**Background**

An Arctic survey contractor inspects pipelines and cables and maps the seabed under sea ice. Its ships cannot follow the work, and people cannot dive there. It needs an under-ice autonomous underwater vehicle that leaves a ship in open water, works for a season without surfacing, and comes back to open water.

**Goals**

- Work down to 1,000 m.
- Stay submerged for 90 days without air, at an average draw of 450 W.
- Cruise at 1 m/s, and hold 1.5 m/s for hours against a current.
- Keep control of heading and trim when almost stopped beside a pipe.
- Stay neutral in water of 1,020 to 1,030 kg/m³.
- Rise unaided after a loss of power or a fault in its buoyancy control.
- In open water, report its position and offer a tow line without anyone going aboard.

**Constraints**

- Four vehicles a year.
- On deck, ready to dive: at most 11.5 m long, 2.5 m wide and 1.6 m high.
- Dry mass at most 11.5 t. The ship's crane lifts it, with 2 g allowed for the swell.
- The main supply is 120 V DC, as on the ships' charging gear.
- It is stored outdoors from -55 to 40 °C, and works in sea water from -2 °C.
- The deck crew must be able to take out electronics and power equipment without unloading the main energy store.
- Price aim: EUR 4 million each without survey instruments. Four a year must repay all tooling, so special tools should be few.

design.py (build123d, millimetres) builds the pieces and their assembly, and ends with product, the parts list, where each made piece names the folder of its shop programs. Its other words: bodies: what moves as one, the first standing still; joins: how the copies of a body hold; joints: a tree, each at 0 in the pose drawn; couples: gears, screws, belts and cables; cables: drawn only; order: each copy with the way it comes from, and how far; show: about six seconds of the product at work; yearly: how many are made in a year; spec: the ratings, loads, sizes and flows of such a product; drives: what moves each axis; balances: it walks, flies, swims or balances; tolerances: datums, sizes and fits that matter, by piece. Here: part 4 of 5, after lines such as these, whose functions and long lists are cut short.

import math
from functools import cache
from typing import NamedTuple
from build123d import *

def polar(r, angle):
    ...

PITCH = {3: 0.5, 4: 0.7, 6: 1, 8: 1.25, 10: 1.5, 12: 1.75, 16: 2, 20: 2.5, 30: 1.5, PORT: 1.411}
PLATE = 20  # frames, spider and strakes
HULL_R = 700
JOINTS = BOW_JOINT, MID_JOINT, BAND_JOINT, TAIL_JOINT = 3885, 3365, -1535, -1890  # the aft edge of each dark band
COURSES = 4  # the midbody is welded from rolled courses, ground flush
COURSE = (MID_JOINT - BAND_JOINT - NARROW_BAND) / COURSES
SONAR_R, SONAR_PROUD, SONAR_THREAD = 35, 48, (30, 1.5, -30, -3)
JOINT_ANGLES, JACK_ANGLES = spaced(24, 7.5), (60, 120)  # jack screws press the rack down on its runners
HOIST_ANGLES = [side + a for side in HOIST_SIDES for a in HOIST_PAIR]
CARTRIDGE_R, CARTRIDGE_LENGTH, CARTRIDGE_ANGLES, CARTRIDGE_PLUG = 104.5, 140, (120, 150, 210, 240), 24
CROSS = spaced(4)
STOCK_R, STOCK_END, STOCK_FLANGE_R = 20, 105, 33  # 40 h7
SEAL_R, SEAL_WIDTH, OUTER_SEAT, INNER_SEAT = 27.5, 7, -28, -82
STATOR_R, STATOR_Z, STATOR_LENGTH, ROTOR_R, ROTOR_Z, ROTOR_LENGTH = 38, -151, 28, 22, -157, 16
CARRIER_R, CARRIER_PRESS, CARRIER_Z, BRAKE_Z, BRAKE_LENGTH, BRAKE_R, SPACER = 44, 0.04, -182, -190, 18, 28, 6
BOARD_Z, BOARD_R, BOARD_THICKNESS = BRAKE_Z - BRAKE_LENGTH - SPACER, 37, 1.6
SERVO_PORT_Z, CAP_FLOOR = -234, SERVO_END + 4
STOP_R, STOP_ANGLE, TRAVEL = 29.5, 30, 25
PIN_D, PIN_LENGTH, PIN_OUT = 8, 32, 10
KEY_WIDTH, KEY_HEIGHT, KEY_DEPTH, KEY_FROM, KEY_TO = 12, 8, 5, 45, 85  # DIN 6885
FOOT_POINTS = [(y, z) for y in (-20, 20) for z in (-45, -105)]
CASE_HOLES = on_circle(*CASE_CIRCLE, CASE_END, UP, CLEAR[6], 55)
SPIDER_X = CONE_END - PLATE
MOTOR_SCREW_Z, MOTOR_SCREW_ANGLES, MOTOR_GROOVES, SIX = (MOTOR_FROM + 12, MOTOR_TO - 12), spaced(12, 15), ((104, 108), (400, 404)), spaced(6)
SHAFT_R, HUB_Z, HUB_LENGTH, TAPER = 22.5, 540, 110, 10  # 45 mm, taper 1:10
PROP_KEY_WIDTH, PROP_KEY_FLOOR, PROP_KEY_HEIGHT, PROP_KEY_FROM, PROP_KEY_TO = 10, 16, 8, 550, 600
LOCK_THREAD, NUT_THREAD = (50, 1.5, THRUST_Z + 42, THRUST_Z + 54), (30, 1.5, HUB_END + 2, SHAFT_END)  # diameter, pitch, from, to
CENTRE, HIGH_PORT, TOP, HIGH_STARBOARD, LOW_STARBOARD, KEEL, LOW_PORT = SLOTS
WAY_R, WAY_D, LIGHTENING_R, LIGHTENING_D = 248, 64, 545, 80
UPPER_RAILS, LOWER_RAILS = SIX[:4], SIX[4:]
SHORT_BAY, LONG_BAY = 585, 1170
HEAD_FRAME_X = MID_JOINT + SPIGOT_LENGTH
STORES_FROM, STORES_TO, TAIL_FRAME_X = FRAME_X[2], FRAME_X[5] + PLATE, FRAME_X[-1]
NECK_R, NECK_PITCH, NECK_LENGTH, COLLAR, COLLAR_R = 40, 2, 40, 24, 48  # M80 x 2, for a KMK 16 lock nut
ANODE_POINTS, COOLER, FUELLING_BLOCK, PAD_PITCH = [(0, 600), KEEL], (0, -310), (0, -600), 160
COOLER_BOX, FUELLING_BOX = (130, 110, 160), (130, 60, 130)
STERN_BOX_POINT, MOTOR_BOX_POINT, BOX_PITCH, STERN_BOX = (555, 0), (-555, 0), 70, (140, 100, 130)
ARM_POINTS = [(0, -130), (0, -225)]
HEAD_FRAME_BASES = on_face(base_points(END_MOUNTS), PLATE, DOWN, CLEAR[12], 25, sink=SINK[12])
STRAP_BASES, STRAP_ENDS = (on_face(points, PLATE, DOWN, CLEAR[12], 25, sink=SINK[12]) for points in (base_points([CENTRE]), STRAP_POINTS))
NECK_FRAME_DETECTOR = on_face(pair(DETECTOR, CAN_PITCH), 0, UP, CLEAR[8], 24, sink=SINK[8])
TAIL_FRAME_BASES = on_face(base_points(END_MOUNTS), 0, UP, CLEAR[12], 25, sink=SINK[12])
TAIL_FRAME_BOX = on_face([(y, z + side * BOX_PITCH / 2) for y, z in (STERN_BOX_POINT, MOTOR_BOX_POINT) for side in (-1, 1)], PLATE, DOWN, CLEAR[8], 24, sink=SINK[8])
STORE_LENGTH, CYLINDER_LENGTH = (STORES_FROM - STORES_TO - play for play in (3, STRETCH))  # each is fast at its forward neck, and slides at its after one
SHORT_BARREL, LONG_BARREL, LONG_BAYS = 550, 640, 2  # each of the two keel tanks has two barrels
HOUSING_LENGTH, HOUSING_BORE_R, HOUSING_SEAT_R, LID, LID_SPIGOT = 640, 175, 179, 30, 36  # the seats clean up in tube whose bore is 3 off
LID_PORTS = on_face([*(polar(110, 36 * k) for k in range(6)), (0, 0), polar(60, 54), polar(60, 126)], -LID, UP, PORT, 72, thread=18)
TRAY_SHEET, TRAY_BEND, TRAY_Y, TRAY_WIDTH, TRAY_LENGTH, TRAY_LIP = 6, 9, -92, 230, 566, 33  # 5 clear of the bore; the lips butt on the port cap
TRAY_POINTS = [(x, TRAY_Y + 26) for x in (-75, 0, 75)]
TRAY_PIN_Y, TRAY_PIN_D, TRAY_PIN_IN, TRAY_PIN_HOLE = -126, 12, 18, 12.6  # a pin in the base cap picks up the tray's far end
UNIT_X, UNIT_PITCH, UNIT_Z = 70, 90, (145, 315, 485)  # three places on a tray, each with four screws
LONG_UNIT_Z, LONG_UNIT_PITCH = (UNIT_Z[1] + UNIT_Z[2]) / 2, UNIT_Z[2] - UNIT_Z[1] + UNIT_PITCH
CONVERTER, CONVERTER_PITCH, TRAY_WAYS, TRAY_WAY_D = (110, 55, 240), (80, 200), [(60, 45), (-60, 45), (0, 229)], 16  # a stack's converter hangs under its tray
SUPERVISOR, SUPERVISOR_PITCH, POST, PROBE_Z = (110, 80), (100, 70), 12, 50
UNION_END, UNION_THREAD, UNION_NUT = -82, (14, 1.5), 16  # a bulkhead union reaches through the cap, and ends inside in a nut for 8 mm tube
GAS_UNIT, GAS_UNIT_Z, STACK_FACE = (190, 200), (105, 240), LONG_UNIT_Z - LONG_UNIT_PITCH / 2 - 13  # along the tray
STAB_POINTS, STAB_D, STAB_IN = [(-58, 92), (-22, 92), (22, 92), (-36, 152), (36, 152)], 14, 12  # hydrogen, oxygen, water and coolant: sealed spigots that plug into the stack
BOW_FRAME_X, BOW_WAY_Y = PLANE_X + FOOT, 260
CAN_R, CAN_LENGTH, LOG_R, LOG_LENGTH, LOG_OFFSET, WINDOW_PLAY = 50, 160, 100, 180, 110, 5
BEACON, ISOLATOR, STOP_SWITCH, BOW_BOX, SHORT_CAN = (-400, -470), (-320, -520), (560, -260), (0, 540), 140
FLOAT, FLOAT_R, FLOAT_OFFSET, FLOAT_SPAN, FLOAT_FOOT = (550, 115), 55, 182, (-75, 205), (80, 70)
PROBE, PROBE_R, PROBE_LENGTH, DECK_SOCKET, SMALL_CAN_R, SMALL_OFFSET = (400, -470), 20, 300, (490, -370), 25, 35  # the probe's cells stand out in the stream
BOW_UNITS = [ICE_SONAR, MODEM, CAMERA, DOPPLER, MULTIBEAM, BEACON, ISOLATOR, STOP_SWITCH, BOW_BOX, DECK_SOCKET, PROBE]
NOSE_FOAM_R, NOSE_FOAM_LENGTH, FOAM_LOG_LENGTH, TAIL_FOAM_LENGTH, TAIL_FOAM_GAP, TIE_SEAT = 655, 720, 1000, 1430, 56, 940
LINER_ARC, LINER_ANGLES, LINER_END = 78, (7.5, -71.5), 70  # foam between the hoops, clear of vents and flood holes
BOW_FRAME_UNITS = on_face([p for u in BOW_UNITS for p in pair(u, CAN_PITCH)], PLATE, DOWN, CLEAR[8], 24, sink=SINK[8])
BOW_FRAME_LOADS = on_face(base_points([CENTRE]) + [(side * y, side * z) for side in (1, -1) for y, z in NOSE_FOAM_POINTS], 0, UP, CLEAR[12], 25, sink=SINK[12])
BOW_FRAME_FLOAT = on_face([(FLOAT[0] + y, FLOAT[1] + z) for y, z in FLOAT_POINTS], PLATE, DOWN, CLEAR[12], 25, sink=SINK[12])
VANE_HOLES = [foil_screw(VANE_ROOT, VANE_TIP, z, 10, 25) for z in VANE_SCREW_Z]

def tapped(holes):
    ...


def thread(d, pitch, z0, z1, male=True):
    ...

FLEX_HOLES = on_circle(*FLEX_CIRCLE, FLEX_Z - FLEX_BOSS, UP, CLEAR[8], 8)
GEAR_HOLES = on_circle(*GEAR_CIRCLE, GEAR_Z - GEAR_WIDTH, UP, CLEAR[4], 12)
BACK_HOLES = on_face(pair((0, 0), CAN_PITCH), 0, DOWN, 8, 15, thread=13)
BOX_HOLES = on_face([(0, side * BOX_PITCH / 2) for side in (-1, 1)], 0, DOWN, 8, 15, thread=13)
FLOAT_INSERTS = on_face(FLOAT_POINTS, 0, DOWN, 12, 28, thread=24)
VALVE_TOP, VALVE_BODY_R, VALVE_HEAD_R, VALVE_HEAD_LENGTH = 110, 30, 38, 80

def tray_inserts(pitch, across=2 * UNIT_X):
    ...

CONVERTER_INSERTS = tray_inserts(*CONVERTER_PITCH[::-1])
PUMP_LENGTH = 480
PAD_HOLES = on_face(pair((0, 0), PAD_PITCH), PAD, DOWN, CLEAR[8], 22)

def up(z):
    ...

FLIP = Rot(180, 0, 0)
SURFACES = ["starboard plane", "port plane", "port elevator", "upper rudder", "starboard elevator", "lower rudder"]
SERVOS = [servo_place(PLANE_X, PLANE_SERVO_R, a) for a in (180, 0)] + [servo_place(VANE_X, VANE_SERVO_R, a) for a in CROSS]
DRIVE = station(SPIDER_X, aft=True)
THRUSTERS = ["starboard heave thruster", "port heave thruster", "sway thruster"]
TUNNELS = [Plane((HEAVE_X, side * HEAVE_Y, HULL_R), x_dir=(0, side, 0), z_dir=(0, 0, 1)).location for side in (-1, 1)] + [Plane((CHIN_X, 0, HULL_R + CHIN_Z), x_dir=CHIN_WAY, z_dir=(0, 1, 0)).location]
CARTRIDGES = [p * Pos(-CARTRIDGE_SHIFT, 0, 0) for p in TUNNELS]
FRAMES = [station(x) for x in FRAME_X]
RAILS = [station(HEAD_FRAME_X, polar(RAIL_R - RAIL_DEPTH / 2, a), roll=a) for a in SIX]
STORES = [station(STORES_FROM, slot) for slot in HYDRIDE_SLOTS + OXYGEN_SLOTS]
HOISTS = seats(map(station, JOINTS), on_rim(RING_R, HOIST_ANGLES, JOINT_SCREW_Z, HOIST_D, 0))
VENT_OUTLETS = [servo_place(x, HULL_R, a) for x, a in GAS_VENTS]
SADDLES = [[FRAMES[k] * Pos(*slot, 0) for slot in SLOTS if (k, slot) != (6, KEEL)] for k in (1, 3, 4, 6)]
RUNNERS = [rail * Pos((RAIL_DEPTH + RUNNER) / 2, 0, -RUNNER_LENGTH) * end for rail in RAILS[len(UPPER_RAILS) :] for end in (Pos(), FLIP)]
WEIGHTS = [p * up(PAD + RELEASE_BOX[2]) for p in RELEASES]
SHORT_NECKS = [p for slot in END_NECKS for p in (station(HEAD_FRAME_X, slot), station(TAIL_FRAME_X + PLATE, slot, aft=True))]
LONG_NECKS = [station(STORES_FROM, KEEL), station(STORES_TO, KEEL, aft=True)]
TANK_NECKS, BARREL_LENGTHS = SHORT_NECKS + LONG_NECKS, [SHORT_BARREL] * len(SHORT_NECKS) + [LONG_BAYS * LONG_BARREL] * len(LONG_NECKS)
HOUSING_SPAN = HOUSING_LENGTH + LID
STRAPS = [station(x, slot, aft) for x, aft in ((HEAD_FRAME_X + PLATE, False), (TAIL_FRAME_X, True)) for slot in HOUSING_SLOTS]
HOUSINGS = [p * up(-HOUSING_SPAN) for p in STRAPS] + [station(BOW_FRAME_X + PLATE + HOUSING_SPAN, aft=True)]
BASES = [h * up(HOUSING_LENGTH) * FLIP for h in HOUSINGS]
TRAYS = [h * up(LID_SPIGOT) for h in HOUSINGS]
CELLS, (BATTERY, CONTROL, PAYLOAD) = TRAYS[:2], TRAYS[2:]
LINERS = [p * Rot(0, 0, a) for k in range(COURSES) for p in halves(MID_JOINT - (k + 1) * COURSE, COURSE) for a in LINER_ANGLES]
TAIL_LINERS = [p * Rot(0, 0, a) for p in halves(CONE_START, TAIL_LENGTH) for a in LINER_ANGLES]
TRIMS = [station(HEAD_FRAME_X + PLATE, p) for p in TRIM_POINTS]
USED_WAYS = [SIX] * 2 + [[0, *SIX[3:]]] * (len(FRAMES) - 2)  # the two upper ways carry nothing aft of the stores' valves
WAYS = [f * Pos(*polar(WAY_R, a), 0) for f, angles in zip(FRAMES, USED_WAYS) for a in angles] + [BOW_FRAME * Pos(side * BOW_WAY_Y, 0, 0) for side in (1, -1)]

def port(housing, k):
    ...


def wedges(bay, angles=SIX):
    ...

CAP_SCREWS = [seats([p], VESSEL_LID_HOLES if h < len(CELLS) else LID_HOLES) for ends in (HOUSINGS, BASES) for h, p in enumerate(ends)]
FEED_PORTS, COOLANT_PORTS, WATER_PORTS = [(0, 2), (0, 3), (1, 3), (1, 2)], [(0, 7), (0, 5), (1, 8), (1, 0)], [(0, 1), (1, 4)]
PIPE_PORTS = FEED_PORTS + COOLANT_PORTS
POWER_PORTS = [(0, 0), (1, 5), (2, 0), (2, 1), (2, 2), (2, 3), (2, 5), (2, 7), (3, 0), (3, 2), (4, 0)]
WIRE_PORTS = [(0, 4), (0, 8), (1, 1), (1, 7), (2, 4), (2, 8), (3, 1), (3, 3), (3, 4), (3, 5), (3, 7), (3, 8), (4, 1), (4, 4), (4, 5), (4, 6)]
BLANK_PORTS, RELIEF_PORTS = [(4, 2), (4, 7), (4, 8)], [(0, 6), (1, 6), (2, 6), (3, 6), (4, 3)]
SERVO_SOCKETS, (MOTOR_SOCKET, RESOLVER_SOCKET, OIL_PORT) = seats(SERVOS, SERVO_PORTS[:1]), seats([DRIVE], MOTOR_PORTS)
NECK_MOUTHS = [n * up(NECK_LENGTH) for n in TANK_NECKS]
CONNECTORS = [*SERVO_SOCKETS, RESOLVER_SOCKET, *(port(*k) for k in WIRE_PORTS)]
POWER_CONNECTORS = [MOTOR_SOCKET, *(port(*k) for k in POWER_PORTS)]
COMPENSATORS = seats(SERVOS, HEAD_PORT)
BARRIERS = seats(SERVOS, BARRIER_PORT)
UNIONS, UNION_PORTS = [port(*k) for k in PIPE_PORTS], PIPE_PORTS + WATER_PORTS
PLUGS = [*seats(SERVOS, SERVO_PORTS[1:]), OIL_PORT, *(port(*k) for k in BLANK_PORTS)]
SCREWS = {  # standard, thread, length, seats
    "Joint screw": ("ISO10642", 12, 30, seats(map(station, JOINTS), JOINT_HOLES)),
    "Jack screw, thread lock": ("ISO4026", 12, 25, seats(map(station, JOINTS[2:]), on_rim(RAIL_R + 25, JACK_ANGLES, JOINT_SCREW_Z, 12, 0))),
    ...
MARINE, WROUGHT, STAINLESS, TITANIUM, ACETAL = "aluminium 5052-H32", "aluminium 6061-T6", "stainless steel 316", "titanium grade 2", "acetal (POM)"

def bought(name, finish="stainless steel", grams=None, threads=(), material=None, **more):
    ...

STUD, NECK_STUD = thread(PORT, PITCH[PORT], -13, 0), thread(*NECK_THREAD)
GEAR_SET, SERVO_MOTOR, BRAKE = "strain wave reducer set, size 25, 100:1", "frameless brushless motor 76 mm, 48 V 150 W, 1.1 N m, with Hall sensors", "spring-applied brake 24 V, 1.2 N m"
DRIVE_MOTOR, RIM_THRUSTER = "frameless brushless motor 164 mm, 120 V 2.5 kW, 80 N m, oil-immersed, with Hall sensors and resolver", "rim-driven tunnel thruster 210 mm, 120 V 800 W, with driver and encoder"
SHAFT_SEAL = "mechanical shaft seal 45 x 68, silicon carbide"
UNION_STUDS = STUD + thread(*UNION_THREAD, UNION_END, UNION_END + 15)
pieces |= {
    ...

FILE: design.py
    "Motor junction box": bought("oil-filled subsea junction box with compensating bladder and 4 keyed wet-mate sockets, 600 V 50 A", "black plastic", 3000, tapped(BOX_HOLES)),
    "Bow junction box": bought("oil-filled subsea junction box with compensating bladder, fuses, 120 ohm CAN terminator, Ethernet switch and 24 keyed wet-mate sockets", "black plastic", 7200, tapped(BACK_HOLES)),
    "Cap O-ring": bought("O-ring 348 x 3.53, low-temperature NBR", "black rubber", material="rubber NBR"),
    "Servo O-ring": bought("O-ring 86 x 2, low-temperature NBR", "black rubber", material="rubber NBR"),
    "Motor O-ring": bought("O-ring 160 x 3, low-temperature NBR", "black rubber", material="rubber NBR"),
    "Cone O-ring": bought("O-ring 84 x 3, low-temperature NBR", "black rubber", material="rubber NBR"),
    "Leak probe": bought("self-adhesive leak probe", "white plastic", 20),
    "Fuel cell stack": bought("PEM fuel cell stack, hydrogen and oxygen, 120 V 2 kW", "dark grey paint", 19000, tapped(tray_inserts(LONG_UNIT_PITCH))),
    "Stack converter": bought("fuel cell DC/DC converter and charger, 100-180 V to 135 V, 2 kW, with blocking diode and CAN", "aluminium", 2600, tapped(CONVERTER_INSERTS)),
    "Gas unit": bought("fuel cell gas unit with O-ring spigots for the stack: inlet valves, humidifier, water separator, recirculation and coolant pumps, 120 bar water pump, hydrogen and oxygen sensors, recombiner", "stainless steel", 9000, tapped(tray_inserts(UNIT_PITCH))),
    "Water outlet": bought("heated double check valve 24 V 5 W with thermostat and thermal fuse, 120 bar, 5/8-18, with a bulkhead tail for 8 mm tube", grams=240, threads=UNION_STUDS, material=STAINLESS),
    "Tray pin": bought(f"bullet-nose dowel pin {TRAY_PIN_D} x {2 * TRAY_PIN_IN}", material=STAINLESS),
    "Battery": bought("lithium-ion battery 120 V 30 Ah, with two-pole isolating contactor, protection circuit and thermistors", "#23508c paint", 27000, tapped(tray_inserts(LONG_UNIT_PITCH))),
    "Power unit": bought("power unit 120 V: 100 A main contactor, fuses, insulation monitor, charging diode, 48 V and 24 V converters", "aluminium", 6500, tapped(tray_inserts(UNIT_PITCH))),
    "Mission computer": bought("mission computer 24 V 25 W, with Ethernet switch and CAN", "black paint", 2200, tapped(tray_inserts(UNIT_PITCH))),
    "Propeller inverter": bought("brushless motor drive 120 V 60 A", "aluminium", 4000, tapped(tray_inserts(UNIT_PITCH))),
    "Bow converter": bought("DC/DC converter with two separate inputs, 120 V to 48 V 700 W and 120 V to 24 V 300 W", "aluminium", 2000, tapped(tray_inserts(UNIT_PITCH))),
    "Gyro": bought("fibre-optic inertial navigator 24 V 25 W", "#23508c paint", 3500, tapped(tray_inserts(UNIT_PITCH))),
    "Survey computer": bought("survey computer 24 V 40 W, with data store", "black paint", 4200, tapped(tray_inserts(UNIT_PITCH))),
    "Board post": bought(f"hexagon spacer M3 x {POST}", "brass", threads=thread(3, PITCH[3], 0, POST, False), material="brass C360"),
    "Connector": bought("wet-mate bulkhead connector 5/8-18 with coded plug, 12 contacts, 300 V 10 A", "black rubber", 110, STUD),
    "Power connector": bought("wet-mate bulkhead connector 5/8-18 with coded plug, 4 contacts, 600 V 50 A", "orange rubber", 140, STUD),
    "Tube fitting": bought("compression fitting for 10 mm tube, 5/8-18", threads=STUD, material=STAINLESS),
    "Bulkhead union": bought("long bulkhead union 5/8-18 with O-ring: self-sealing hose coupling outside, 8 mm compression end inside", threads=UNION_STUDS, material=STAINLESS),
    "Tube nut": bought("compression nut M14 x 1.5 with ferrule, for 8 mm tube", threads=thread(*UNION_THREAD, 3, UNION_NUT, False), material=STAINLESS),
    "Plug": bought("sealing plug 5/8-18", threads=STUD, material=STAINLESS),
    "Relief valve": bought("pressure relief valve 0.7 bar with vacuum test port, 5/8-18", threads=STUD, material=STAINLESS),
    "Servo compensator": bought("sprung oil compensator 30 mL, 0.5 bar, on a 5/8-18 stud", "black plastic", 150, STUD),
    "Seal compensator": bought("oil bladder 2 mL, unsprung, on an M6 stud with O-ring", "black plastic", 12, thread(6, PITCH[6], -8, 0)),
    "Obstacle sonar": bought("scanning obstacle sonar 530 kHz, 24 V 6 W, on an M30 x 1.5 shank", "grey plastic", 450, thread(*SONAR_THREAD)),
    "Sonar nut": bought("lock nut KMK 6, M30 x 1.5, with locking insert", threads=thread(*SONAR_THREAD[:2], 0, 9, False), material=STAINLESS),
    "Depth and salinity probe": bought("pressure, conductivity and temperature probe 24 V 1 W", "titanium", 1100, tapped(BACK_HOLES)),
    "Deck socket": bought("wet-mate deck socket for charging and Ethernet, 300 V 10 A, with dummy plug", "black plastic", 700, tapped(BACK_HOLES)),
    "Ice sonar": bought("upward ice sonar 24 V 4 W", "black plastic", 2400, tapped(BACK_HOLES)),
    "Acoustic modem": bought("acoustic modem and homing receiver 24 V 40 W", "black plastic", 2600, tapped(BACK_HOLES)),
    "Camera": bought("subsea camera with strobe 24 V 10 W", "black plastic", 2300, tapped(BACK_HOLES)),
    "Doppler log": bought("Doppler velocity log and altimeter 24 V 12 W", "black plastic", 9500, tapped(BACK_HOLES)),
    "Multibeam sonar": bought("multibeam sonar 24 V 35 W", "black plastic", 4500, tapped(BACK_HOLES)),
    "Acoustic beacon": bought("acoustic locating beacon with its own cell", "orange plastic", 700, tapped(BACK_HOLES)),
    "Recovery float": bought("pop-up recovery float in its well, rated 2000 m: GNSS receiver, satellite and radio beacon, strobe, own cell, burn-wire release, 25 m nose line of 35 kN", "orange plastic", 4600, tapped(FLOAT_INSERTS)),
    "Isolator plug": bought("wet-mate shorting plug with its socket, 300 V 10 A, for the battery's isolating contactor", "red plastic", 600, tapped(BACK_HOLES)),
    "Stop switch": bought("magnetic emergency stop switch, potted", "red plastic", 280, tapped(BACK_HOLES)),
    "Lip seal": bought("rotary shaft seal 40 x 55 x 7", "black rubber", material="rubber NBR"),
    "Circlip": bought("circlip DIN 471 40 x 1.75", material="stainless spring steel 301", flexible=True),
    "Stop pin": bought(f"hardened dowel pin ISO 8734 {PIN_D} x {PIN_LENGTH}", "steel", material="bearing steel 100Cr6"),
    "Circular spline": bought(GEAR_SET, "steel", 180),
    "Flexspline": bought(GEAR_SET, "steel", 100),
    "Wave generator": bought(GEAR_SET, "steel", 140),
    "Servo stator": bought(SERVO_MOTOR, "copper", 480),
    "Servo rotor": bought(SERVO_MOTOR, "steel", 160),
    "Rotor bearing inner ring": bought("BEARING 6901", "steel"),
    "Rotor bearing outer ring": bought("BEARING 6901", "steel"),
    "Brake": bought(BRAKE, "blackened steel", 230),
    "Brake disc": bought(BRAKE, "blackened steel", 40),
    "Encoder magnet": bought("MAGNET 4x2", "steel"),  # magnetised across its diameter
    "Board spacer": bought(f"spacer 3.2 x 6 x {SPACER}", "brass", material="brass C360"),
    "Stock key": bought(f"parallel key DIN 6885 A {KEY_WIDTH} x {KEY_HEIGHT} x {KEY_TO - KEY_FROM}", material=STAINLESS),
    "Diaphragm": bought("rolling diaphragm 130 x 114", "black rubber", material="rubber NBR"),
    "Propeller motor stator": bought(DRIVE_MOTOR, "copper", 20000),
    "Propeller motor rotor": bought(DRIVE_MOTOR, "steel", 10200),
    "Front bearing inner ring": bought("ball bearing 6208, 40 x 80 x 18", "steel", 110),
    "Front bearing outer ring": bought("ball bearing 6208, 40 x 80 x 18", "steel", 260),
    "Thrust bearing inner ring": bought("angular contact ball bearing 7210, 50 x 90 x 20", "steel", 150),
    "Thrust bearing outer ring": bought("angular contact ball bearing 7210, 50 x 90 x 20", "steel", 320),
    "Wet bearing inner ring": bought("ceramic ball bearing 6909, 45 x 68 x 12", "white plastic", 35),
    "Wet bearing outer ring": bought("ceramic ball bearing 6909, 45 x 68 x 12", "white plastic", 65),
    "Bearing nut": bought("lock nut KMK 10, M50 x 1.5, with locking insert", "steel", threads=thread(*LOCK_THREAD[:2], 0, 14, False)),
    "Shaft seal head": bought(SHAFT_SEAL, grams=190),
    "Shaft seal seat": bought(SHAFT_SEAL, "dark grey plastic", 70),
    "Propeller key": bought(f"parallel key DIN 6885 A {PROP_KEY_WIDTH} x {PROP_KEY_HEIGHT} x {PROP_KEY_TO - PROP_KEY_FROM}", material=STAINLESS),
    "Propeller nut": bought("lock nut KMT 6, M30 x 1.5, with locking pins", threads=thread(*NUT_THREAD[:2], 0, 20, False), material=STAINLESS),
}

# Bodies, joins and axes


def one(name, k=0):
    return f"{name}-{k + 1}"


def run(name, k=0, count=1):
    """The k-th run of that many copies."""
    return [one(name, k * count + n) for n in range(count)]


def each(names, k=0):
    return [one(name, k) for name in names]


def point(place, *at):
    return [round(v, 3) for v in (place * Pos(*(at or (0, 0, 0)))).position]


def way(place, *along):
    return [round(v, 5) + 0 for v in (place * Pos(*(along or (0, 0, 1)))).position - place.position]


def joined(how, *pairs):
    """Each copy on the left of a pair is joined to each on its right."""
    listed = lambda names: [names] if isinstance(names, str) else names
    return [[a, b, how] for left, right in pairs for a in listed(left) for b in listed(right)]


FOILS, STOCKS = run("Bow plane", 0, 2) + run("Stern vane", 0, 4), run("Stock", 0, 2) + run("Vane stock", 0, 4)
FOIL_FIXINGS = [each(["Stock key", "Plane screw, thread lock"], k) for k in range(2)] + [run("Vane screw, thread lock", k, len(VANE_HOLES)) for k in range(4)]
BOW_SHELLS, AFT_BAND_SHELLS, TAIL_SHELLS = ["Port bow shell-1", "Starboard bow shell-1"], run("Aft band shell", 0, 2), run("Tail shell", 0, 2)
MID_SHELLS, MID_RINGS = [each(["Port fore shell", "Starboard fore shell"]), *(run("Midbody shell", k, 2) for k in range(COURSES - 1))], ["Spigot ring-2", *run("Hoop", 0, COURSES - 1), "Socket ring-3"]
DUCT_SKINS, DUCT_RINGS = [run("Duct inner skin", 0, 2), run("Duct outer skin", 0, 2)], ["Duct nose ring-1", "Duct tail ring-1"]
BANDS = [run(name, k, 2) for name in ("Wide band", "Narrow band") for k in (0, 1)]
BARRELS = [[name] for name in run("Short tank barrel", 0, len(SHORT_NECKS))] + [run("Long tank barrel", k, LONG_BAYS) for k in range(len(LONG_NECKS))]
TANKS = [[*each(["Tank neck", "Tank dome"], k), *barrels, one("Tank end", k)] for k, barrels in enumerate(BARRELS)]
BAFFLES = {barrels[0]: one("Baffle", k) for k, barrels in enumerate(BARRELS[len(SHORT_NECKS) :])}
SADDLE_LINERS = [[one("Saddle liner", sum(map(len, SADDLES[:k])) + n) for n in range(len(saddles))] for k, saddles in enumerate(SADDLES)]
FRAME_COPIES = ["Head frame-1", "Saddle frame-1", "Neck frame-1", "Saddle frame-2", "Saddle frame-3", "Neck frame-2", "Saddle frame-4", "Tail frame-1"]
GROMMETS = [[one("Grommet", sum(map(len, USED_WAYS[:k])) + n) for n in range(len(angles))] for k, angles in enumerate(USED_WAYS)] + [[one("Grommet", k) for k in range(len(WAYS) - 2, len(WAYS))]]

bodies = {"hull": ["Head frame-1"]}
for k, name in enumerate(SURFACES):
    bodies[name] = [FOILS[k], STOCKS[k], *FOIL_FIXINGS[k], *each(["Circlip", "Flexspline", "Encoder rod", "Encoder magnet"], k), *run("Flexspline screw, thread lock", k, len(FLEX_HOLES))]
    bodies[f"{name} rotor"] = [*each(["Rotor shaft", "Servo rotor", "Wave generator", "Brake disc"], k), *run("Rotor bearing inner ring", k, 2)]
bodies["propeller"] = [*each(["Propeller shaft", "Propeller motor rotor", "Front bearing inner ring", "Bearing nut", "Shaft seal head", "Wet bearing inner ring", "Propeller key", "Propeller", "Propeller nut", "Spinner", "Spinner screw, thread lock"]), *run("Thrust bearing inner ring", 0, 2)]
bodies |= {name: [one("Tunnel thruster rotor", k)] for k, name in enumerate(THRUSTERS)}

joins = joined(
    "weld",  # MIG on the hull, TIG on the titanium tanks
    ("Nose shell-1", ["Socket ring-1", "Chin tunnel-1"]),
    (BOW_SHELLS, ["Spigot ring-1", "Socket ring-2"]),
    ("Bow frame-1", "Spigot ring-1"),
    *zip(BOW_SHELLS[::-1], run("Heave tunnel", 0, 2)),
    *((shells, MID_RINGS[k : k + 2]) for k, shells in enumerate(MID_SHELLS)),
    (AFT_BAND_SHELLS, ["Spigot ring-3", "Socket ring-4"]),
    (TAIL_SHELLS, ["Spigot ring-4", "Hoop-4"]),
    ("Tail cone-1", ["Hoop-4", *run("Strake", 0, 4)]),
    (run("Strake", 0, 4), DUCT_RINGS[0]),
    *((skins, DUCT_RINGS) for skins in DUCT_SKINS),
    *(BOW_SHELLS, *MID_SHELLS, AFT_BAND_SHELLS, TAIL_SHELLS, *DUCT_SKINS),
    *(pair for tank in TANKS for pair in zip(tank, tank[1:])),
    *BAFFLES.items(),
    *(each(["Dip tube", "Tank neck"], k) for k in range(len(TANKS))),
)
joins += joined(
    "glue",  # contact cement under the bands, which peel off to open a joint; polyurethane under liners, long wedges and shims; retaining compound on the seats
    *((band, one("Socket ring", k)) for k, band in enumerate(BANDS)),
    *((run("Joint shim", k, 2), one("Spigot ring", k)) for k in range(len(JOINTS))),
    *((liners, one("Saddle frame", k)) for k, liners in enumerate(SADDLE_LINERS)),
    *((run("Foam liner", k, len(LINER_ANGLES)), shell) for k, shell in enumerate(sum(MID_SHELLS, []))),
    each(["Brow foam", "Nose foam"]),
    *((one("Long foam wedge", k), one("Rail", k % len(UPPER_RAILS))) for k in range(len(wedges(LONG_BAY, UPPER_RAILS)))),  # they stand clear of the cylinders
    *((run("Tail foam liner", k, len(LINER_ANGLES)), shell) for k, shell in enumerate(TAIL_SHELLS)),
    *((one("Leak probe", k), one("Tray", k)) for k in range(len(TRAYS))),
    *(each(names, k) for k in range(len(SERVOS)) for names in (["Servo stator", "Servo case"], ["Servo rotor", "Rotor shaft"], ["Wave generator", "Rotor shaft"], ["Brake disc", "Rotor shaft"], ["Encoder magnet", "Encoder rod"])),
    *zip(run("Encoder rod", 0, len(STOCKS)), STOCKS),
    each(["Propeller motor stator", "Motor housing"]),
    (each(["Propeller motor rotor", "Wet bearing inner ring"]), "Propeller shaft-1"),
)
joins += joined(
    "press",
    *(([*run("Stock bush", k, 2), *run("Lip seal", k, 2), one("Stop pin", k)], one("Servo head", k)) for k in range(len(SERVOS))),
    *((run("Rotor bearing inner ring", k, 2), one("Rotor shaft", k)) for k in range(len(SERVOS))),
    *(each(["Servo carrier", "Servo case"], k) for k in range(len(SERVOS))),
    (each(["Front bearing inner ring", "Shaft seal head"]), "Propeller shaft-1"),
    *zip(GROMMETS, [*FRAME_COPIES, "Bow frame-1"]),
    *((run("Tray grommet", k, len(TRAY_WAYS)), one("Tray", k)) for k in range(len(CELLS))),
    each(["Shaft seal seat", "Output cone"]),
    *zip(run("Tray pin", 0, len(BASES)), run("Vessel base cap", 0, 2) + run("Housing base cap", 0, 3)),
)
joins += joined("magnet", *(each(["Drop weight", "Weight release"], k) for k in range(len(WEIGHTS))))


def hinge(name, place, **more):
    return {"name": name, "type": "hinge", "on": "hull", "moves": name, "at": point(place), "axis": way(place), **more}


RATIO = 100
joints = [hinge(name, place * up((OUTER_SEAT + INNER_SEAT) / 2), range=[-TRAVEL, TRAVEL]) for name, place in zip(SURFACES, SERVOS)]
joints += [hinge("propeller", DRIVE * up(HUB_Z) * FLIP), *map(hinge, THRUSTERS, CARTRIDGES), *(hinge(f"{name} rotor", place) for name, place in zip(SURFACES, SERVOS))]
couples = [{"follows": f"{name} rotor", "drive": name, "ratio": -RATIO, "between": each(["Wave generator", "Flexspline"], k), "unit": True} for k, name in enumerate(SURFACES)]
drives = [{"joint": name, "by": each(["Servo stator", "Servo rotor"], k), "rated": 80, "peak": 160, "speed": 15, "brake": True} for k, name in enumerate(SURFACES)]
drives += [{"joint": "propeller", "by": each(["Propeller motor stator", "Propeller motor rotor"]), "rated": 80, "peak": 200, "speed": 1800}]
drives += [{"joint": name, "by": each(["Tunnel thruster stator", "Tunnel thruster rotor"], k), "rated": 5, "peak": 10, "speed": 9000} for k, name in enumerate(THRUSTERS)]

# Order of assembly

FORE, AFT, ABOVE, BELOW, SIDES = [1, 0, 0], [-1, 0, 0], [0, 0, 1], [0, 0, -1], ([0, 1, 0], [0, -1, 0])


def put(names, side=None, travel=0):
    return {"put": [names] if isinstance(names, str) else list(names), **({"from": side, "travel": round(travel)} if side else {})}


def group(name, *steps):
    return {"group": name, "steps": list(steps)}


def screwed(name, numbers=None, places=None, travel=0):
    """Screws and fittings go in along their own axes; those that lie alike share a step."""
    if name in SCREWS:
        *_, length, places = SCREWS[name]
        travel = travel or length + 5
    sides = {}
    for n in range(len(places)) if numbers is None else numbers:
        sides.setdefault(tuple(way(places[n])), []).append(one(name, n))
    return [put(names, list(side), travel or 30) for side, names in sides.items()]


def lot(k, count, first=0):
    return range(first + k * count, first + (k + 1) * count)


def shells(names, travel=HULL_R + 50):
    return [put(name, side, travel) for name, side in zip(names, SIDES)]


def outward(angle):
    return [0, *(round(v, 5) for v in polar(1, angle))]


def servo_steps(k):
    out, back = way(SERVOS[k]), way(SERVOS[k], 0, 0, -1)
    own = lambda *names: each(names, k)
    bushes, seals, o_rings = (run(name, k, 2) for name in ("Stock bush", "Lip seal", "Servo O-ring"))
    front, rear = zip(run("Rotor bearing inner ring", k, 2), run("Rotor bearing outer ring", k, 2))
    return [
        group(f"rotor {k + 1}", put(own("Rotor shaft")), put(own("Servo rotor"), back, 60), put(front, out, 40), put(rear, back, 40)),
        group(
            f"motor {k + 1}",
            put(own("Servo case")), put(own("Servo stator"), back, 60), put(f"@rotor {k + 1}", back, 90), put(own("Servo carrier"), back, 40),
            put(own("Wave generator"), out, 25), put(own("Brake", "Brake disc"), back, 25), put(run("Board spacer", k, 3), back, 10), put(own("Driver board"), back, 10),
            *screwed("Brake screw", lot(k, 3)), put(o_rings[0], out, 40),
        ),
        group(f"servo cap {k + 1}", put(own("Servo cap")), put(o_rings[1], out, 20), *screwed("Connector", [k], CONNECTORS), *screwed("Plug", [k], PLUGS)),
        group(
            f"servo {k + 1}",
            put(own("Servo head")), put(bushes[0], out, 50), put(bushes[1], back, 100), put(own("Stop pin"), back, 90), put(STOCKS[k], back, 270),
            put(own("Circlip"), out, 130), put(seals[0], out, 130), put(seals[1], out, 130), *screwed("Seal compensator", [k], BARRIERS, 40), *([put(own("Stock key"), FORE, 20)] if k < 2 else []),
            put(own("Flexspline"), back, 60), *screwed("Flexspline screw, thread lock", lot(k, len(FLEX_HOLES))), put(own("Circular spline"), back, 40), *screwed("Spline screw", lot(k, len(GEAR_HOLES))),
            put(own("Encoder rod"), back, 70), put(own("Encoder magnet"), back, 10), put(f"@motor {k + 1}", back, 100), put(f"@servo cap {k + 1}", back, 40), *screwed("Case screw", lot(k, len(CASE_HOLES))),
        ),
    ]


def plane_steps(k):
    return [put(FOILS[k], way(SERVOS[k]), 100), *screwed("Plane screw, thread lock", [k])]


def vane_steps(k):
    """It comes forward through the duct beside its stock, and goes on sideways."""
    return [{"put": [FOILS[k]], "path": [way(SERVOS[k], 0, -2 * STOCK_R, 0), [-820, 0, 0]]}, *screwed("Vane screw, thread lock", lot(k - 2, len(VANE_HOLES)))]


TRAY_UNITS = [  # on each tray: the unit, the number of its set of screws, and the side it comes from; a gas unit is lowered, and slid into its stack
    [("Stack converter-1", 11, BELOW), ("Fuel cell stack-1", 8, ABOVE), ("Gas unit-1", 0, None)],
    [("Stack converter-2", 12, BELOW), ("Fuel cell stack-2", 9, ABOVE), ("Gas unit-2", 1, None)],
    [("Power unit-1", 2, ABOVE), ("Battery-1", 10, ABOVE)],
    [("Mission computer-1", 3, ABOVE), ("Propeller inverter-1", 4, ABOVE)],
    [("Bow converter-1", 5, ABOVE), ("Gyro-1", 6, ABOVE), ("Survey computer-1", 7, ABOVE)],
]


def cap_screws(k):
    return screwed("Cap screw", lot(0, len(CAP_SCREWS[k]), sum(map(len, CAP_SCREWS[:k]))))


def housing_steps(h):
    tube, port_cap, base_cap = each(["Power vessel", "Vessel port cap", "Vessel base cap"], h) if h < len(CELLS) else each(["Housing", "Housing port cap", "Housing base cap"], h - len(CELLS))
    inward, outside = way(HOUSINGS[h]), way(BASES[h])
    ported = lambda name, ports, places, travel=0: screwed(name, [len(places) - len(ports) + n for n, (housing, _) in enumerate(ports) if housing == h], places, travel)
    units = [step for name, n, side in TRAY_UNITS[h] for step in (put(name, side, 300) if side else {"put": [name], "path": [way(BASES[h], 0, 0, STAB_IN + 4), [0, 0, 300]]}, *screwed("Unit screw, thread lock", lot(n, 4)))]
    if h < len(CELLS):
        units.insert(0, put(run("Tray grommet", h, len(TRAY_WAYS)), ABOVE, 30))
    if TRAYS[h] is CONTROL:
        units += [put(run("Board post", 0, 4), ABOVE, 30), *screwed("Post foot screw"), put("Supervisor board-1", ABOVE, 30), *screwed("Post screw")]
    return [
        group(f"base cap {h + 1}", put(base_cap), put(one("Tray pin", h), outside, 30), *(put(o, outside, 40) for o in run("Cap O-ring", len(HOUSINGS) + h, 2))),
        group(
            f"housing {h + 1}",  # the cap gets its connectors and unions first; every lead and hose is joined on the open tray before the tube goes over it
            put(port_cap), *ported("Plug", BLANK_PORTS, PLUGS), put(one("Relief valve", h), outside, 30), *ported("Connector", WIRE_PORTS, CONNECTORS), *ported("Power connector", POWER_PORTS, POWER_CONNECTORS),
            *ported("Bulkhead union", PIPE_PORTS, UNIONS, 90), *ported("Water outlet", WATER_PORTS, [port(*k) for k in WATER_PORTS], 90), *ported("Tube nut", UNION_PORTS, [port(*k) * FLIP for k in UNION_PORTS]),
            *(put(o, inward, 60) for o in run("Cap O-ring", h, 2)), put(one("Tray", h), inward, 30), *screwed("Tray screw, thread lock", lot(h, len(TRAY_POINTS))),
            put(one("Leak probe", h), BELOW, 120), *units, put(tube, inward, HOUSING_LENGTH), *cap_screws(h), put(f"@base cap {h + 1}", inward, 70), *cap_screws(len(HOUSINGS) + h),
            *([put(one("Housing strap", h), inward, 30), *screwed("Strap screw", lot(2 * h, len(STRAP_BASES)))] if h < len(STRAPS) else []),
        ),
    ]


def slide_in(h):
    """A housing goes in through its end frame."""
    return [put(f"@housing {h + 1}", way(STRAPS[h]), HOUSING_SPAN + 120), *screwed("Strap screw", lot(2 * h + 1, len(STRAP_ENDS)))]


def padded_steps(names, side, first, travel=80):
    return [put(names, side, travel), *screwed("Pad screw", lot(0, len(PAD_HOLES) * len(names), len(PAD_HOLES) * first))]


def frame_steps(k):
    frame = FRAME_COPIES[k]
    name, _, n = frame.rpartition("-")
    steps = [put(frame), put(GROMMETS[k], FORE, 30)]
    if name == "Saddle frame":
        steps.append(put(SADDLE_LINERS[int(n) - 1], FORE, 30))
    if name == "Neck frame":
        end, side = int(n) - 1, (FORE, AFT)[int(n) - 1]
        steps += [*padded_steps(run("Anode", 2 + end, 2), side, 6 + 2 * end), put(one("Release arm", end), side, 30), *screwed("Arm screw", lot(end, len(ARM_POINTS))), *padded_steps([one("Weight release", end)], BELOW, 10 + end)]
    if frame == "Neck frame-1":
        steps += [put("Gas detector-1", FORE, 30), *screwed("Sensor screw", lot(0, len(NECK_FRAME_DETECTOR), len(BOW_FRAME_UNITS) + len(TAIL_FRAME_BOX)))]
    return group(f"frame {k + 1}", *steps)


def tank_steps(k):
    side = way(TANK_NECKS[k], 0, 0, -1)
    return group(f"tank {k + 1}", put(TANKS[k][0]), put(TANKS[k][1], side, 40), put(one("Dip tube", k), side, 200), *(put(piece, side, 90) for name in TANKS[k][2:] for piece in (name, BAFFLES.get(name)) if piece))


def hung_tank(k, side, other):
    return [put(f"@tank {k + 1}", side, 1100), put(one("Neck nut", k), other, 30), *screwed("Tube fitting", [k], NECK_MOUTHS)]


def wedge_steps(name, bay, side=None, travel=0, angles=SIX):
    return [put(wedge, side or outward(a), travel or 300) for wedge, a in zip(run(name, bay, len(angles)), angles)]


def rail_screws(*frames):
    return screwed("Rail screw", [rail * (len(FRAMES) - 1) + k - 1 for rail in range(len(RAILS)) for k in frames])


def liner_steps(name, places, travel):
    """Each comes from forward, and is pressed outward between two rings."""
    return [{"put": [one(name, k)], "path": [way(p, *polar(-60, LINER_ARC), 0), way(p, *polar(-100, LINER_ARC / 2), 0), [travel, 0, 0]]} for k, p in enumerate(places)]


def shims(k):
    return put(run("Joint shim", k, 2), FORE, 60)


def joint_screws(k):
    hoists = lot(k, len(HOIST_ANGLES))
    return [*screwed("Joint screw", lot(k, len(JOINT_ANGLES))), *screwed("Hoist socket", hoists, HOISTS, 45), *screwed("Hoist plug", hoists, HOISTS)]


def tunnel_screws(k):
    """Each comes from aft, across from the middle of the hull, and in along its axis."""
    places = SCREWS["Tunnel screw, thread lock"][-1]
    return [{"put": [one("Tunnel screw, thread lock", n)], "path": [way(places[n], 0, 0, 20), way(TUNNELS[k], -200, 0, 0), [-900, 0, 0]]} for n in lot(k, len(CARTRIDGE_ANGLES))]


def amidships(name, at, aft=700):
    """From its place on the bow frame to the middle of the ring, and out between the tunnels; the probe first rises out of its opening."""
    rise = 120 if at == PROBE else 0
    return {"put": [name], "path": [*([[0, 0, rise]] if rise else []), [0, -at[0], -at[1] - rise], [-aft, 0, 0]]}


BOW_COPIES = ["Ice sonar-1", "Acoustic modem-1", "Camera-1", "Doppler log-1", "Multibeam sonar-1", "Acoustic beacon-1", "Isolator plug-1", "Stop switch-1", "Bow junction box-1", "Deck socket-1", "Depth and salinity probe-1"]
THRUST_PAIRS = list(zip(run("Thrust bearing inner ring", 0, 2), run("Thrust bearing outer ring", 0, 2)))
SERVO_INBOARD = 560
HEAD_BASES, TAIL_BASES = len(HEAD_FRAME_BASES), len(TAIL_FRAME_BASES)
order = [
    *(step for k in range(len(SERVOS)) for step in servo_steps(k)),
    *(step for h in range(len(HOUSINGS)) for step in housing_steps(h)),
    *map(tank_steps, range(len(TANKS))),
    *map(frame_steps, range(len(FRAMES))),
    group("output cone", put("Output cone-1"), put("Shaft seal seat-1", FORE, 80), put("Cone O-ring-1", FORE, 20)),
    group("stator", put("Motor housing-1"), put("Propeller motor stator-1", FORE, 320)),
    group("compensator", put("Diaphragm housing-1"), put("Diaphragm spring-1", AFT, 120), put("Diaphragm piston-1", AFT, 70), put("Diaphragm-1", AFT, 60)),
    group("front carrier", put("Front carrier-1"), put("Motor O-ring-1", AFT, 20), put("@compensator", FORE, 30), *screwed("Diaphragm screw"), *screwed("Connector", [len(SERVOS)], CONNECTORS), *screwed("Power connector", [0], POWER_CONNECTORS), *screwed("Plug", [len(SERVOS)], PLUGS)),
    group("rear carrier", put("Rear carrier-1"), put("Motor O-ring-2", FORE, 20), *(put(pair, AFT, 60) for pair in THRUST_PAIRS)),
    group(
        "thruster",
        put("Propeller shaft-1"), put("Propeller motor rotor-1", FORE, 310), put(each(["Front bearing inner ring", "Front bearing outer ring"]), FORE, 30),
        put("@rear carrier", AFT, 300), put("Bearing nut-1", AFT, 250), put("Shaft seal head-1", AFT, 230), put("@output cone", AFT, 250), *screwed("Cone screw"),
        put(each(["Wet bearing inner ring", "Wet bearing outer ring"]), AFT, 180), put("@stator", FORE, 380), put("@front carrier", FORE, 60), *screwed("Motor screw"), put("Propeller key-1", way(DRIVE, 1, 0, 0), 20),
    ),

    group(
        "stern drive",  # vanes and tail cap come off aft through the duct, while this stays in the tail
        put("Spider-1"), put("@thruster", FORE, 720), *screwed("Thruster screw"),
        *(step for k in range(2, len(SERVOS)) for step in (put(f"@servo {k + 1}", way(SERVOS[k]), 300), *screwed("Foot screw", lot(k, len(FOOT_POINTS))))),
        *screwed("Servo compensator", range(2, len(SERVOS)), COMPENSATORS, 620), *padded_steps(run("Anode", 1, 2), AFT, 4, 700),
    ),
    group("duct", put(DUCT_RINGS[0]), *(put(skin, AFT, 400) for skins in DUCT_SKINS for skin in skins), put(DUCT_RINGS[1], AFT, 40)),
    group(
        "tail",
        put("Tail cone-1"), put("Hoop-4", FORE, 40), *shells(TAIL_SHELLS), put("Spigot ring-4", FORE, 80), shims(3), *(put(one("Strake", k), outward(a), 200) for k, a in enumerate(CROSS)), put("@duct", AFT, 60),
        *liner_steps("Tail foam liner", TAIL_LINERS, COURSE),
        put("@stern drive", AFT, 1020), *screwed("Spider screw, thread lock"), put("Tail cap-1", AFT, 850), *screwed("Tail cap screw, thread lock"), *(step for k in range(2, len(SERVOS)) for step in vane_steps(k)),
        put("Propeller-1", AFT, 280), put("Propeller nut-1", AFT, 170), put("Spinner-1", AFT, 170), *screwed("Spinner screw, thread lock"),
    ),
    group("aft band", put("Spigot ring-3"), shims(2), *shells(AFT_BAND_SHELLS), put("Socket ring-4", AFT, 80)),
    group(
        "bow ring",
        put("Spigot ring-1"), shims(0), put("Bow frame-1", AFT, 30), *shells(BOW_SHELLS), put("Socket ring-2", AFT, 60), put(run("Heave tunnel", 0, 2), ABOVE, 2 * HULL_R),
        *(put(each(["Tunnel thruster stator", "Tunnel thruster rotor"], k), ABOVE, HULL_R + 50) for k in (0, 1)), *tunnel_screws(0), *tunnel_screws(1),
        *screwed("Vent outlet", None, VENT_OUTLETS, 50), *({"put": [one("Vent nut", k)], "path": [way(p, 0, 0, -60), [-450, 0, 0]]} for k, p in enumerate(VENT_OUTLETS)),
        {"put": ["Recovery float-1"], "path": [[0, 0, -FLOAT[1]], [-520, 0, 0]]}, *screwed("Base screw", lot(0, len(BOW_FRAME_FLOAT), HEAD_BASES + TAIL_BASES + len(BOW_FRAME_LOADS))),
        *(amidships(f"@servo {k + 1}", (side * SERVO_INBOARD, 0)) for k, side in enumerate((-1, 1))), *screwed("Foot screw", lot(0, 2 * len(FOOT_POINTS))),
        *screwed("Servo compensator", range(2), COMPENSATORS, 380), put(GROMMETS[-1], FORE, 130),
        *(amidships(name, at) for name, at in sorted(zip(BOW_COPIES, BOW_UNITS), key=lambda unit: -abs(unit[1][0]))), *screwed("Sensor screw", lot(0, len(BOW_FRAME_UNITS))),
        put("@housing 5", FORE, 200), put(run("Nose foam", 0, 2), FORE, 740), *screwed("Base screw", lot(0, len(BOW_FRAME_LOADS), HEAD_BASES + TAIL_BASES)), put("Brow foam-1", FORE, 60),
    ),
    group("nose", put("Nose shell-1"), put("Chin tunnel-1", AFT, 900), put("Socket ring-1", AFT, 60), put(each(["Tunnel thruster stator", "Tunnel thruster rotor"], 2), SIDES[0], HULL_R), *tunnel_screws(2), put("Obstacle sonar-1", FORE, 60), put("Sonar nut-1", AFT, 1150)),
    group(
        "fore bay",
        put("@frame 1"), *hung_tank(0, AFT, FORE), *hung_tank(2, AFT, FORE), put([*run("Foam log", 0, 2), "Keel foam log-1"], AFT, 1100),
        *screwed("Base screw", range(HEAD_BASES)), *padded_steps(["Cooler-1", "Fuelling block-1", *run("Anode", 0, 2)], FORE, 0), *padded_steps(run("Trim weight", 0, len(TRIMS)), FORE, 12),
        *wedge_steps("Short foam wedge", 0), put("@frame 2", AFT, 450),
    ),
    group(
        "aft bay",
        put("@frame 8"), put(["Stern junction box-1", "Motor junction box-1"], AFT, 30), *screwed("Sensor screw", lot(0, len(TAIL_FRAME_BOX), len(BOW_FRAME_UNITS))), *hung_tank(1, FORE, AFT), *hung_tank(3, FORE, AFT),
        put([*run("Foam log", 1, 2), "Ballast pump-1"], FORE, 1100), *screwed("Base screw", range(HEAD_BASES, HEAD_BASES + TAIL_BASES)),
        *wedge_steps("Short foam wedge", 3), put("@frame 7", FORE, 450),
    ),
    group(
        "rack",
        put("@frame 3"), put(["@tank 5", *run("Hydride store", 0, 3), *run("Oxygen cylinder", 0, 3)], AFT, 140), put(["Neck nut-5", *run("Neck nut", 1, len(STORES))], FORE, 110),
        put("@frame 4", AFT, 2500), put("@frame 5", AFT, 1300), put("@tank 6", AFT, 1800), put("@frame 6", AFT, 60), put("Neck nut-6", AFT, 30), *screwed("Tube fitting", (4, 5), NECK_MOUTHS),
        put(run("Hydrogen regulator", 0, 3) + run("Oxygen regulator", 0, 3), FORE, 30),
        *(step for bay in range(3) for name, angles in (("Long foam wedge", UPPER_RAILS), ("Keel foam wedge", LOWER_RAILS)) for step in wedge_steps(name, bay, angles=angles)),
        *(put(one("Rail", k), outward(a), 60) for k, a in enumerate(SIX)), *rail_screws(2, 3, 4, 5),
        *wedge_steps("Short foam wedge", 1, FORE, 1250), *wedge_steps("Short foam wedge", 2, AFT, 1250), put("@fore bay", FORE, 1100), put("@aft bay", AFT, 1100),
        *rail_screws(1, 6, 7), *screwed("Rail screw", lot(len(FRAMES) - 1, len(RAILS))),
        *(put(one("Runner", k), way(p, 1, 0, 0), 30) for k, p in enumerate(RUNNERS)), *screwed("Runner screw"),
        *slide_in(2), *slide_in(3), put(run("Tie rod", 0, 4), AFT, 140), put(run("Tail foam", 0, 2), AFT, 1020), put(run("Tie washer", 0, 4), AFT, 500), put(run("Tie nut", 0, 4), AFT, 500),
    ),
    put(MID_RINGS[0]), shims(1),
    *(step for k in range(COURSES) for step in (*shells(MID_SHELLS[k]), put(MID_RINGS[k + 1], AFT, 80))),
    *liner_steps("Foam liner", LINERS, (COURSES + 1) * COURSE),
    put("@rack", FORE, 7500), *screwed("Rack screw"), *slide_in(0), *slide_in(1),
    put("@aft band", AFT, 2600), *joint_screws(2),
    put("@tail", AFT, 2250), *joint_screws(3), *screwed("Jack screw, thread lock", travel=60),
    put("@bow ring", FORE, 160), *joint_screws(1),
    put("@nose", FORE, 900), *joint_screws(0),
    *(step for band in BANDS for step in shells(band)),
    *plane_steps(0), *plane_steps(1), put(run("Drop weight", 0, 2), BELOW, 400), *screwed("Deck safety bolt", travel=400),
]

# Cables and pipes

HEAVY, POWER = (16, "orange rubber"), (12, "orange rubber")  # 4 x 6 mm2, 50 A a core in water; 4 x 2.5 mm2, 25 A a core
DATA, SIGNAL, THIN = (9, "black rubber"), (10, "blue rubber"), (8, "black rubber")  # 2 x 1.5 mm2 and a CAN pair; six twisted pairs of 0.75 mm2; 2 x 0.75 mm2 and two Ethernet pairs
HEAVY_LEAD, POWER_LEAD, SIGNAL_LEAD, LEAD = (12, "orange plastic"), (8, "orange plastic"), (8, "blue plastic"), (3, "red plastic")  # behind the ports, the same cores as PTFE wires in a sleeve
HYDROGEN = OXYGEN = WATER = COOLANT = (10, "stainless steel")
HOSE = (10, "stainless steel")  # in the sea: collapse-resistant hose for 150 bar outside, bore 5; a close-wound carcass of 0.8 mm 316 wire under PTFE and stainless braid, with tube ends
SMALL_HOSE = (8, "stainless steel")  # in the power vessels: PTFE with stainless braid and tube ends
CONNECTOR_TIP, FITTING_TIP, STUD_END = 48, 30, -13


def cable(kind, *corners):
    """A run through those corners, each rounded to three and a half diameters."""
    line = [Vector(c) for c in corners]
    ways = [(b - a).normalized() for a, b in zip(line, line[1:])]
    through = [(line[0], ways[0])]
    for corner, a, b in zip(line[1:], ways, ways[1:]):
        reach = 3.5 * kind[0] * math.tan(math.radians(a.get_angle(b)) / 2)
        through += [(corner - a * reach, a), (corner + b * reach, b)]
    return {"d": kind[0], "finish": kind[1], "through": [["hull", [round(v, 2) for v in p], [round(v, 4) for v in w]] for p, w in [*through, (line[-1], ways[-1])]]}


def inside(place, kind, *corners):
    return cable(kind, *(point(place, *c) for c in corners))


def at(x, y, z):
    return x, y, HULL_R + z


def leaving(place, tip=CONNECTOR_TIP, straight=90):
    """From the tip of a connector or fitting, and straight on to its first corner."""
    return [point(place, 0, 0, tip), point(place, 0, 0, tip + straight)]


def lane(angle, seat, *xs):
    """Along one of the six ways through the rack, in one of five places round its middle, or in the sixth."""
    (y, z), (p, q) = polar(WAY_R, angle), polar(17 * (seat < 5), 72 * seat)
    return [at(x, y + p, z + q) for x in xs]


def from_bow_box(k, *corners):
    """Down from one of the 24 sockets under the bow junction box, to 70 above the height of the first corner, and on through the corners."""
    x, y = BOW_FRAME_X - 85 + 50 * (k % 2), 28 * (k // 2 - 5.5)
    return [at(x, y, BOW_BOX[1] - 55), (x, y, corners[0][2] + 70), *corners]


def from_stern_box(k, box=STERN_BOX_POINT, straight=0):
    """Aft from one of the sockets of a junction box on the tail frame, between the foam blocks."""
    y, z = box[0] + 20 * (k - 3), 18 * (-1) ** k
    return [at(TAIL_FRAME_X - STERN_BOX[2] - run, y, z) for run in (0, straight or 70 + 20 * k)]


def onto(x, unit, z):
    """Square onto a unit's face at that height."""
    return [at(x, unit[0], z - math.copysign(70, z)), at(x, unit[0], z)]


def folded(x0, x1, y, step, z):
    """A service loop in a slot of the foam: on to x1, back to x0, and round again. It lets a section be drawn off until its plugs can be reached."""
    return [at(x1, y, z), at(x1, y + step, z), at(x0, y + step, z), at(x0, y + 2 * step, z)]


def bow_loop(k, side, run):
    """A service loop that far ahead of the head frame, and on to that socket of the bow junction box."""
    socket = from_bow_box(k, at(CAN_X - 130, side * 100, 170 + run))
    return [*(at(HEAD_FRAME_X + run, side * y, z) for y, z in ((230, 480), (100, 480), (100, 170 + run))), *socket[::-1]]


def from_store(slot, x, goal):
    """From the side of a store's valve or regulator, across to a point."""
    centre, r = Vector(at(x, *slot)), VALVE_HEAD_R if x > VALVE_X else VALVE_BODY_R
    return [centre + (Vector(x, *goal[1:]) - centre).normalized() * r, (x, *goal[1:])]


def coil(h, k, tip):
    """From a port of a fuel cell's vessel, one turn round its axis: slack enough to draw the vessel out until its plugs and couplings can be reached."""
    p, q, _ = LID_PORTS[k].at
    angles = [COIL_STARTS[k if h else MIRRORED_PORTS[k]] + 45 * n for n in range(9)]
    turn = [(*polar(COIL_R, a if h else 180 - a), COIL_Z - COIL_PITCH * n / 8) for n, a in enumerate(angles)]
    return [point(HOUSINGS[h], *c) for c in ((p, q, -LID - tip), (p, q, COIL_Z), *turn)]


def coiled(h, k, x, tip=CONNECTOR_TIP):
    """The same, and on aft to x."""
    line = coil(h, k, tip)
    return [*line, (x, *line[-1][1:])]


def cell_to_store(kind, h, k, slot, x, tip=FITTING_TIP):
    line = coiled(h, k, x, tip)
    return cable(kind, *line, from_store(slot, x, line[-1])[0])


def cell_lines(h, store, oxygen):
    (_, gas), (_, fuel), (_, out), (_, back) = *FEED_PORTS[2 * h : 2 * h + 2], *COOLANT_PORTS[2 * h : 2 * h + 2]
    side, angle, seat, valves = ((-1, 240, 2, 8), (1, 300, 1, 7))[h]
    home = lane(angle, seat, COIL_END - 70, HEAD_FRAME_X + 180)
    return [
        cell_to_store(HOSE, h, fuel, store, FEED_X),
        cell_to_store(HOSE, h, gas, oxygen, FEED_X + 11),
        cell_to_store(HOSE, h, out, store, HEAT_X),
        cell_to_store(HOSE, h, RELIEF_PORTS[h][1], store, BURST_X, 24),
        cable(HOSE, *coiled(h, back, home[0][0], FITTING_TIP), *home, (home[1][0], side * 40, home[1][2] + 30), at(home[1][0], side * 40, COOLER[1] + COOLER_BOX[1] / 2)),
        cell_to_store(THIN, h, valves, store, SOLENOID_X, CONNECTOR_TIP),
        between_valves(THIN, store, oxygen, SOLENOID_X),
        between_valves(THIN, *((store, CENTRE), (oxygen, TOP))[h], SOLENOID_X),
    ]


def from_valve(slot, x, angle, seat, end):
    """From a store's valve or regulator into a way, and forward through the rack."""
    run = lane(angle, seat, x, end)
    return [*from_store(slot, x, run[0]), run[1]]


def to_fuelling(x, y):
    """Down to the side of the fuelling block."""
    return [at(x, y, FUELLING_BLOCK[1]), at(x, math.copysign(FUELLING_BOX[0] / 2, y), FUELLING_BLOCK[1])]


def between_valves(kind, a, b, x):
    return cable(kind, from_store(a, x, at(x, *b))[0], from_store(b, x, at(x, *a))[0])


def from_pump(y, z, x):
    """Forward from one of the outlets of the pump's valve block."""
    return [at(PUMP_X, y, KEEL[1] + z), at(x, y, KEEL[1] + z)]


def stern_servo_cable(k):
    tip, corner = leaving(SERVO_SOCKETS[k], straight=45)
    level = (-20, 20, -40, 40)[k - 2]
    return cable(DATA, *from_stern_box(k + 1), *folded(*TAIL_LOOP, 500, -90, level), at(TAIL_FOAM_END - 20, corner[1], level), (SPIDER_X + 70, *corner[1:]), corner, tip)


def motor_cables(kind, k, seat, sockets, level, *last):
    """From the control housing to the motor junction box, and from there through a service loop to the thruster."""
    inlet, outlet = (from_stern_box(n, MOTOR_BOX_POINT, 150 - level) for n in sockets)
    return [
        cable(kind, *leaving(port(3, k), straight=70), *lane(300, seat, CAP_X - 20, TAIL_FRAME_X - 75 - level), at(BEHIND_RACK - 40, 100, level), *inlet[::-1]),
        cable(kind, *outlet, *folded(*TAIL_LOOP, -490, 130, level), *last),
    ]


def over_arm(kind, a, b, x):
    """From the battery housing to the control housing, ahead of the ballast tank and over the release arm."""
    (p, _), (q, _) = leaving(port(2, a)), leaving(port(3, b))
    return cable(kind, p, (x, *p[1:]), at(x, 0, -90), (x, *q[1:]), q)


def over_board(kind, start, *corners):
    """In a servo: from its start, under the cap's floor over the driver board, and down into a socket."""
    return [inside(p, kind, *start, *((*c, CAP_FLOOR + 3.5) for c in corners), (*corners[-1], BOARD_Z - BOARD_THICKNESS)) for p in SERVOS]


def past_board(kind, start, socket):
    """The same, after it has come through a notch in the board's rim."""
    return over_board(kind, start, start[-1][:2], socket)


def through_bow_frame(side, z, *xs):
    return [at(x, side * BOW_WAY_Y, z) for x in (BOW_FRAME_X - 70 - z, *xs)]


def port_lead(h, k, y, z, kind=SIGNAL_LEAD):
    """Inside a housing, from a port to the face of a unit at that height and place."""
    p, q, _ = LID_PORTS[k].at
    return inside(HOUSINGS[h], kind, (p, q, -LID - STUD_END), (p, q, LID_SPIGOT + 18), (0.7 * p, y, LID_SPIGOT + z - 20), (0.7 * p, y, LID_SPIGOT + z))


def port_hose(h, k):
    """Inside a vessel, from a union's nut to the gas unit."""
    (p, q, _), start, face = LID_PORTS[k].at, 4 - LID - UNION_END, LID_SPIGOT + GAS_UNIT_Z[0]
    return inside(HOUSINGS[h], SMALL_HOSE, (p, q, start), (p, q, start + 14), (0.7 * p, 0.7 * q, face - 36), (0.7 * p, 0.7 * q, face))


def heater_lead(h, k):
    """Two cores from the tail of a water outlet to the gas unit."""
    (p, q, _), tail = LID_PORTS[k].at, 1 - UNION_THREAD[0] / 2 / math.hypot(*LID_PORTS[k].at[:2])
    return inside(HOUSINGS[h], LEAD, (tail * p, tail * q, LID_SPIGOT + 2), (0.75 * p, 0.75 * q, LID_SPIGOT + 2), (0.6 * p, 0.4 * q, LID_SPIGOT + GAS_UNIT_Z[0] - 30), (0.6 * p, 0.4 * q, LID_SPIGOT + GAS_UNIT_Z[0]))


def converter_leads(h, k):
    """From the stack's two tabs to the converter under the tray, and from there to a port."""
    (p, q, _), (_, z), under, face = LID_PORTS[k].at, TRAY_WAYS[2], TRAY_Y - 38, LONG_UNIT_Z - CONVERTER[2] / 2
    x, near = next(w for w in TRAY_WAYS if w[0] * p > 0)
    tabs = [inside(CELLS[h], (5, colour), (side, TRAY_Y + 216, LONG_UNIT_Z + tab), *([(side, TRAY_Y + 228, LONG_UNIT_Z), (side, TRAY_Y + 228, z)] if tab > 0 else [(side, TRAY_Y + 216, z)]), (side, under, z), (side, under, face)) for side, tab, colour in ((-3, -114, "red plastic"), (3, 110, "black plastic"))]
    return [*tabs, inside(CELLS[h], POWER_LEAD, (p, q, -LID - STUD_END - LID_SPIGOT), (p, q, near), (x, -55, near), (x, under, near), (0.6 * x, under, face))]


def safety_lead(x, k):
    """From a socket of the supervisor board to a port of the control housing, beside that port's main lead."""
    p, q, _ = LID_PORTS[k].at
    return inside(CONTROL, LEAD, (x, BOARD_TOP, SOCKET_ROW), (x, -45, SOCKET_ROW), (p, q - 5.6, 14), (p, q - 5.6, -LID - STUD_END - LID_SPIGOT))


BOARD_TOP, SOCKET_ROW = TRAY_Y + POST + BOARD_THICKNESS, UNIT_Z[0] + 32
VALVE_X, AFT_GAP, PUMP_X = STORES_FROM + VALVE_TOP, STORES_TO - 90, TAIL_FRAME_X + PLATE + PUMP_LENGTH
CAN_X, FACE_Z = BOW_FRAME_X - CAN_R - 10, [z - 70 for z in UNIT_Z]
FORE_BALLAST, AFT_BALLAST, FORE_TANK, AFT_TANK, FORE_KEEL_TANK, AFT_KEEL_TANK = (leaving(mouth, FITTING_TIP, 70) for mouth in NECK_MOUTHS)
HEAT_X, BURST_X, FILL_X, SOLENOID_X, FEED_X = (VALVE_X + x for x in (-55, -20, 22, 43, 64))  # on a store's valve: coolant, burst disc; on its regulator: filling, solenoid, outlet
COIL_R, COIL_Z, COIL_PITCH = 175, -LID - 95, 130
COIL_STARTS, MIRRORED_PORTS = (51, 87, 123, 159, 195, 231, 303, 339, 267), (5, 4, 3, 2, 1, 0, 6, 8, 7)  # by port; the starboard coils mirror the port ones
COIL_END, STORE_END = point(HOUSINGS[0], 0, 0, COIL_Z - COIL_PITCH)[0], STORES_FROM - STORE_LENGTH - NECK_LENGTH
TAIL_LOOP, TAIL_FOAM_END, STATOR_END = (-2900, -3550), TAIL_FRAME_X - TAIL_FOAM_LENGTH, STATOR_Z - STATOR_LENGTH
FOAM_END = BOW_FRAME_X + PLATE + NOSE_FOAM_LENGTH + 45
CAP_X, NOSE_X, BEHIND_RACK = point(port(2, 0), 0, 0, CONNECTOR_TIP + 90)[0], point(port(4, 0), 0, 0, CONNECTOR_TIP + 90)[0], TAIL_FRAME_X - 130
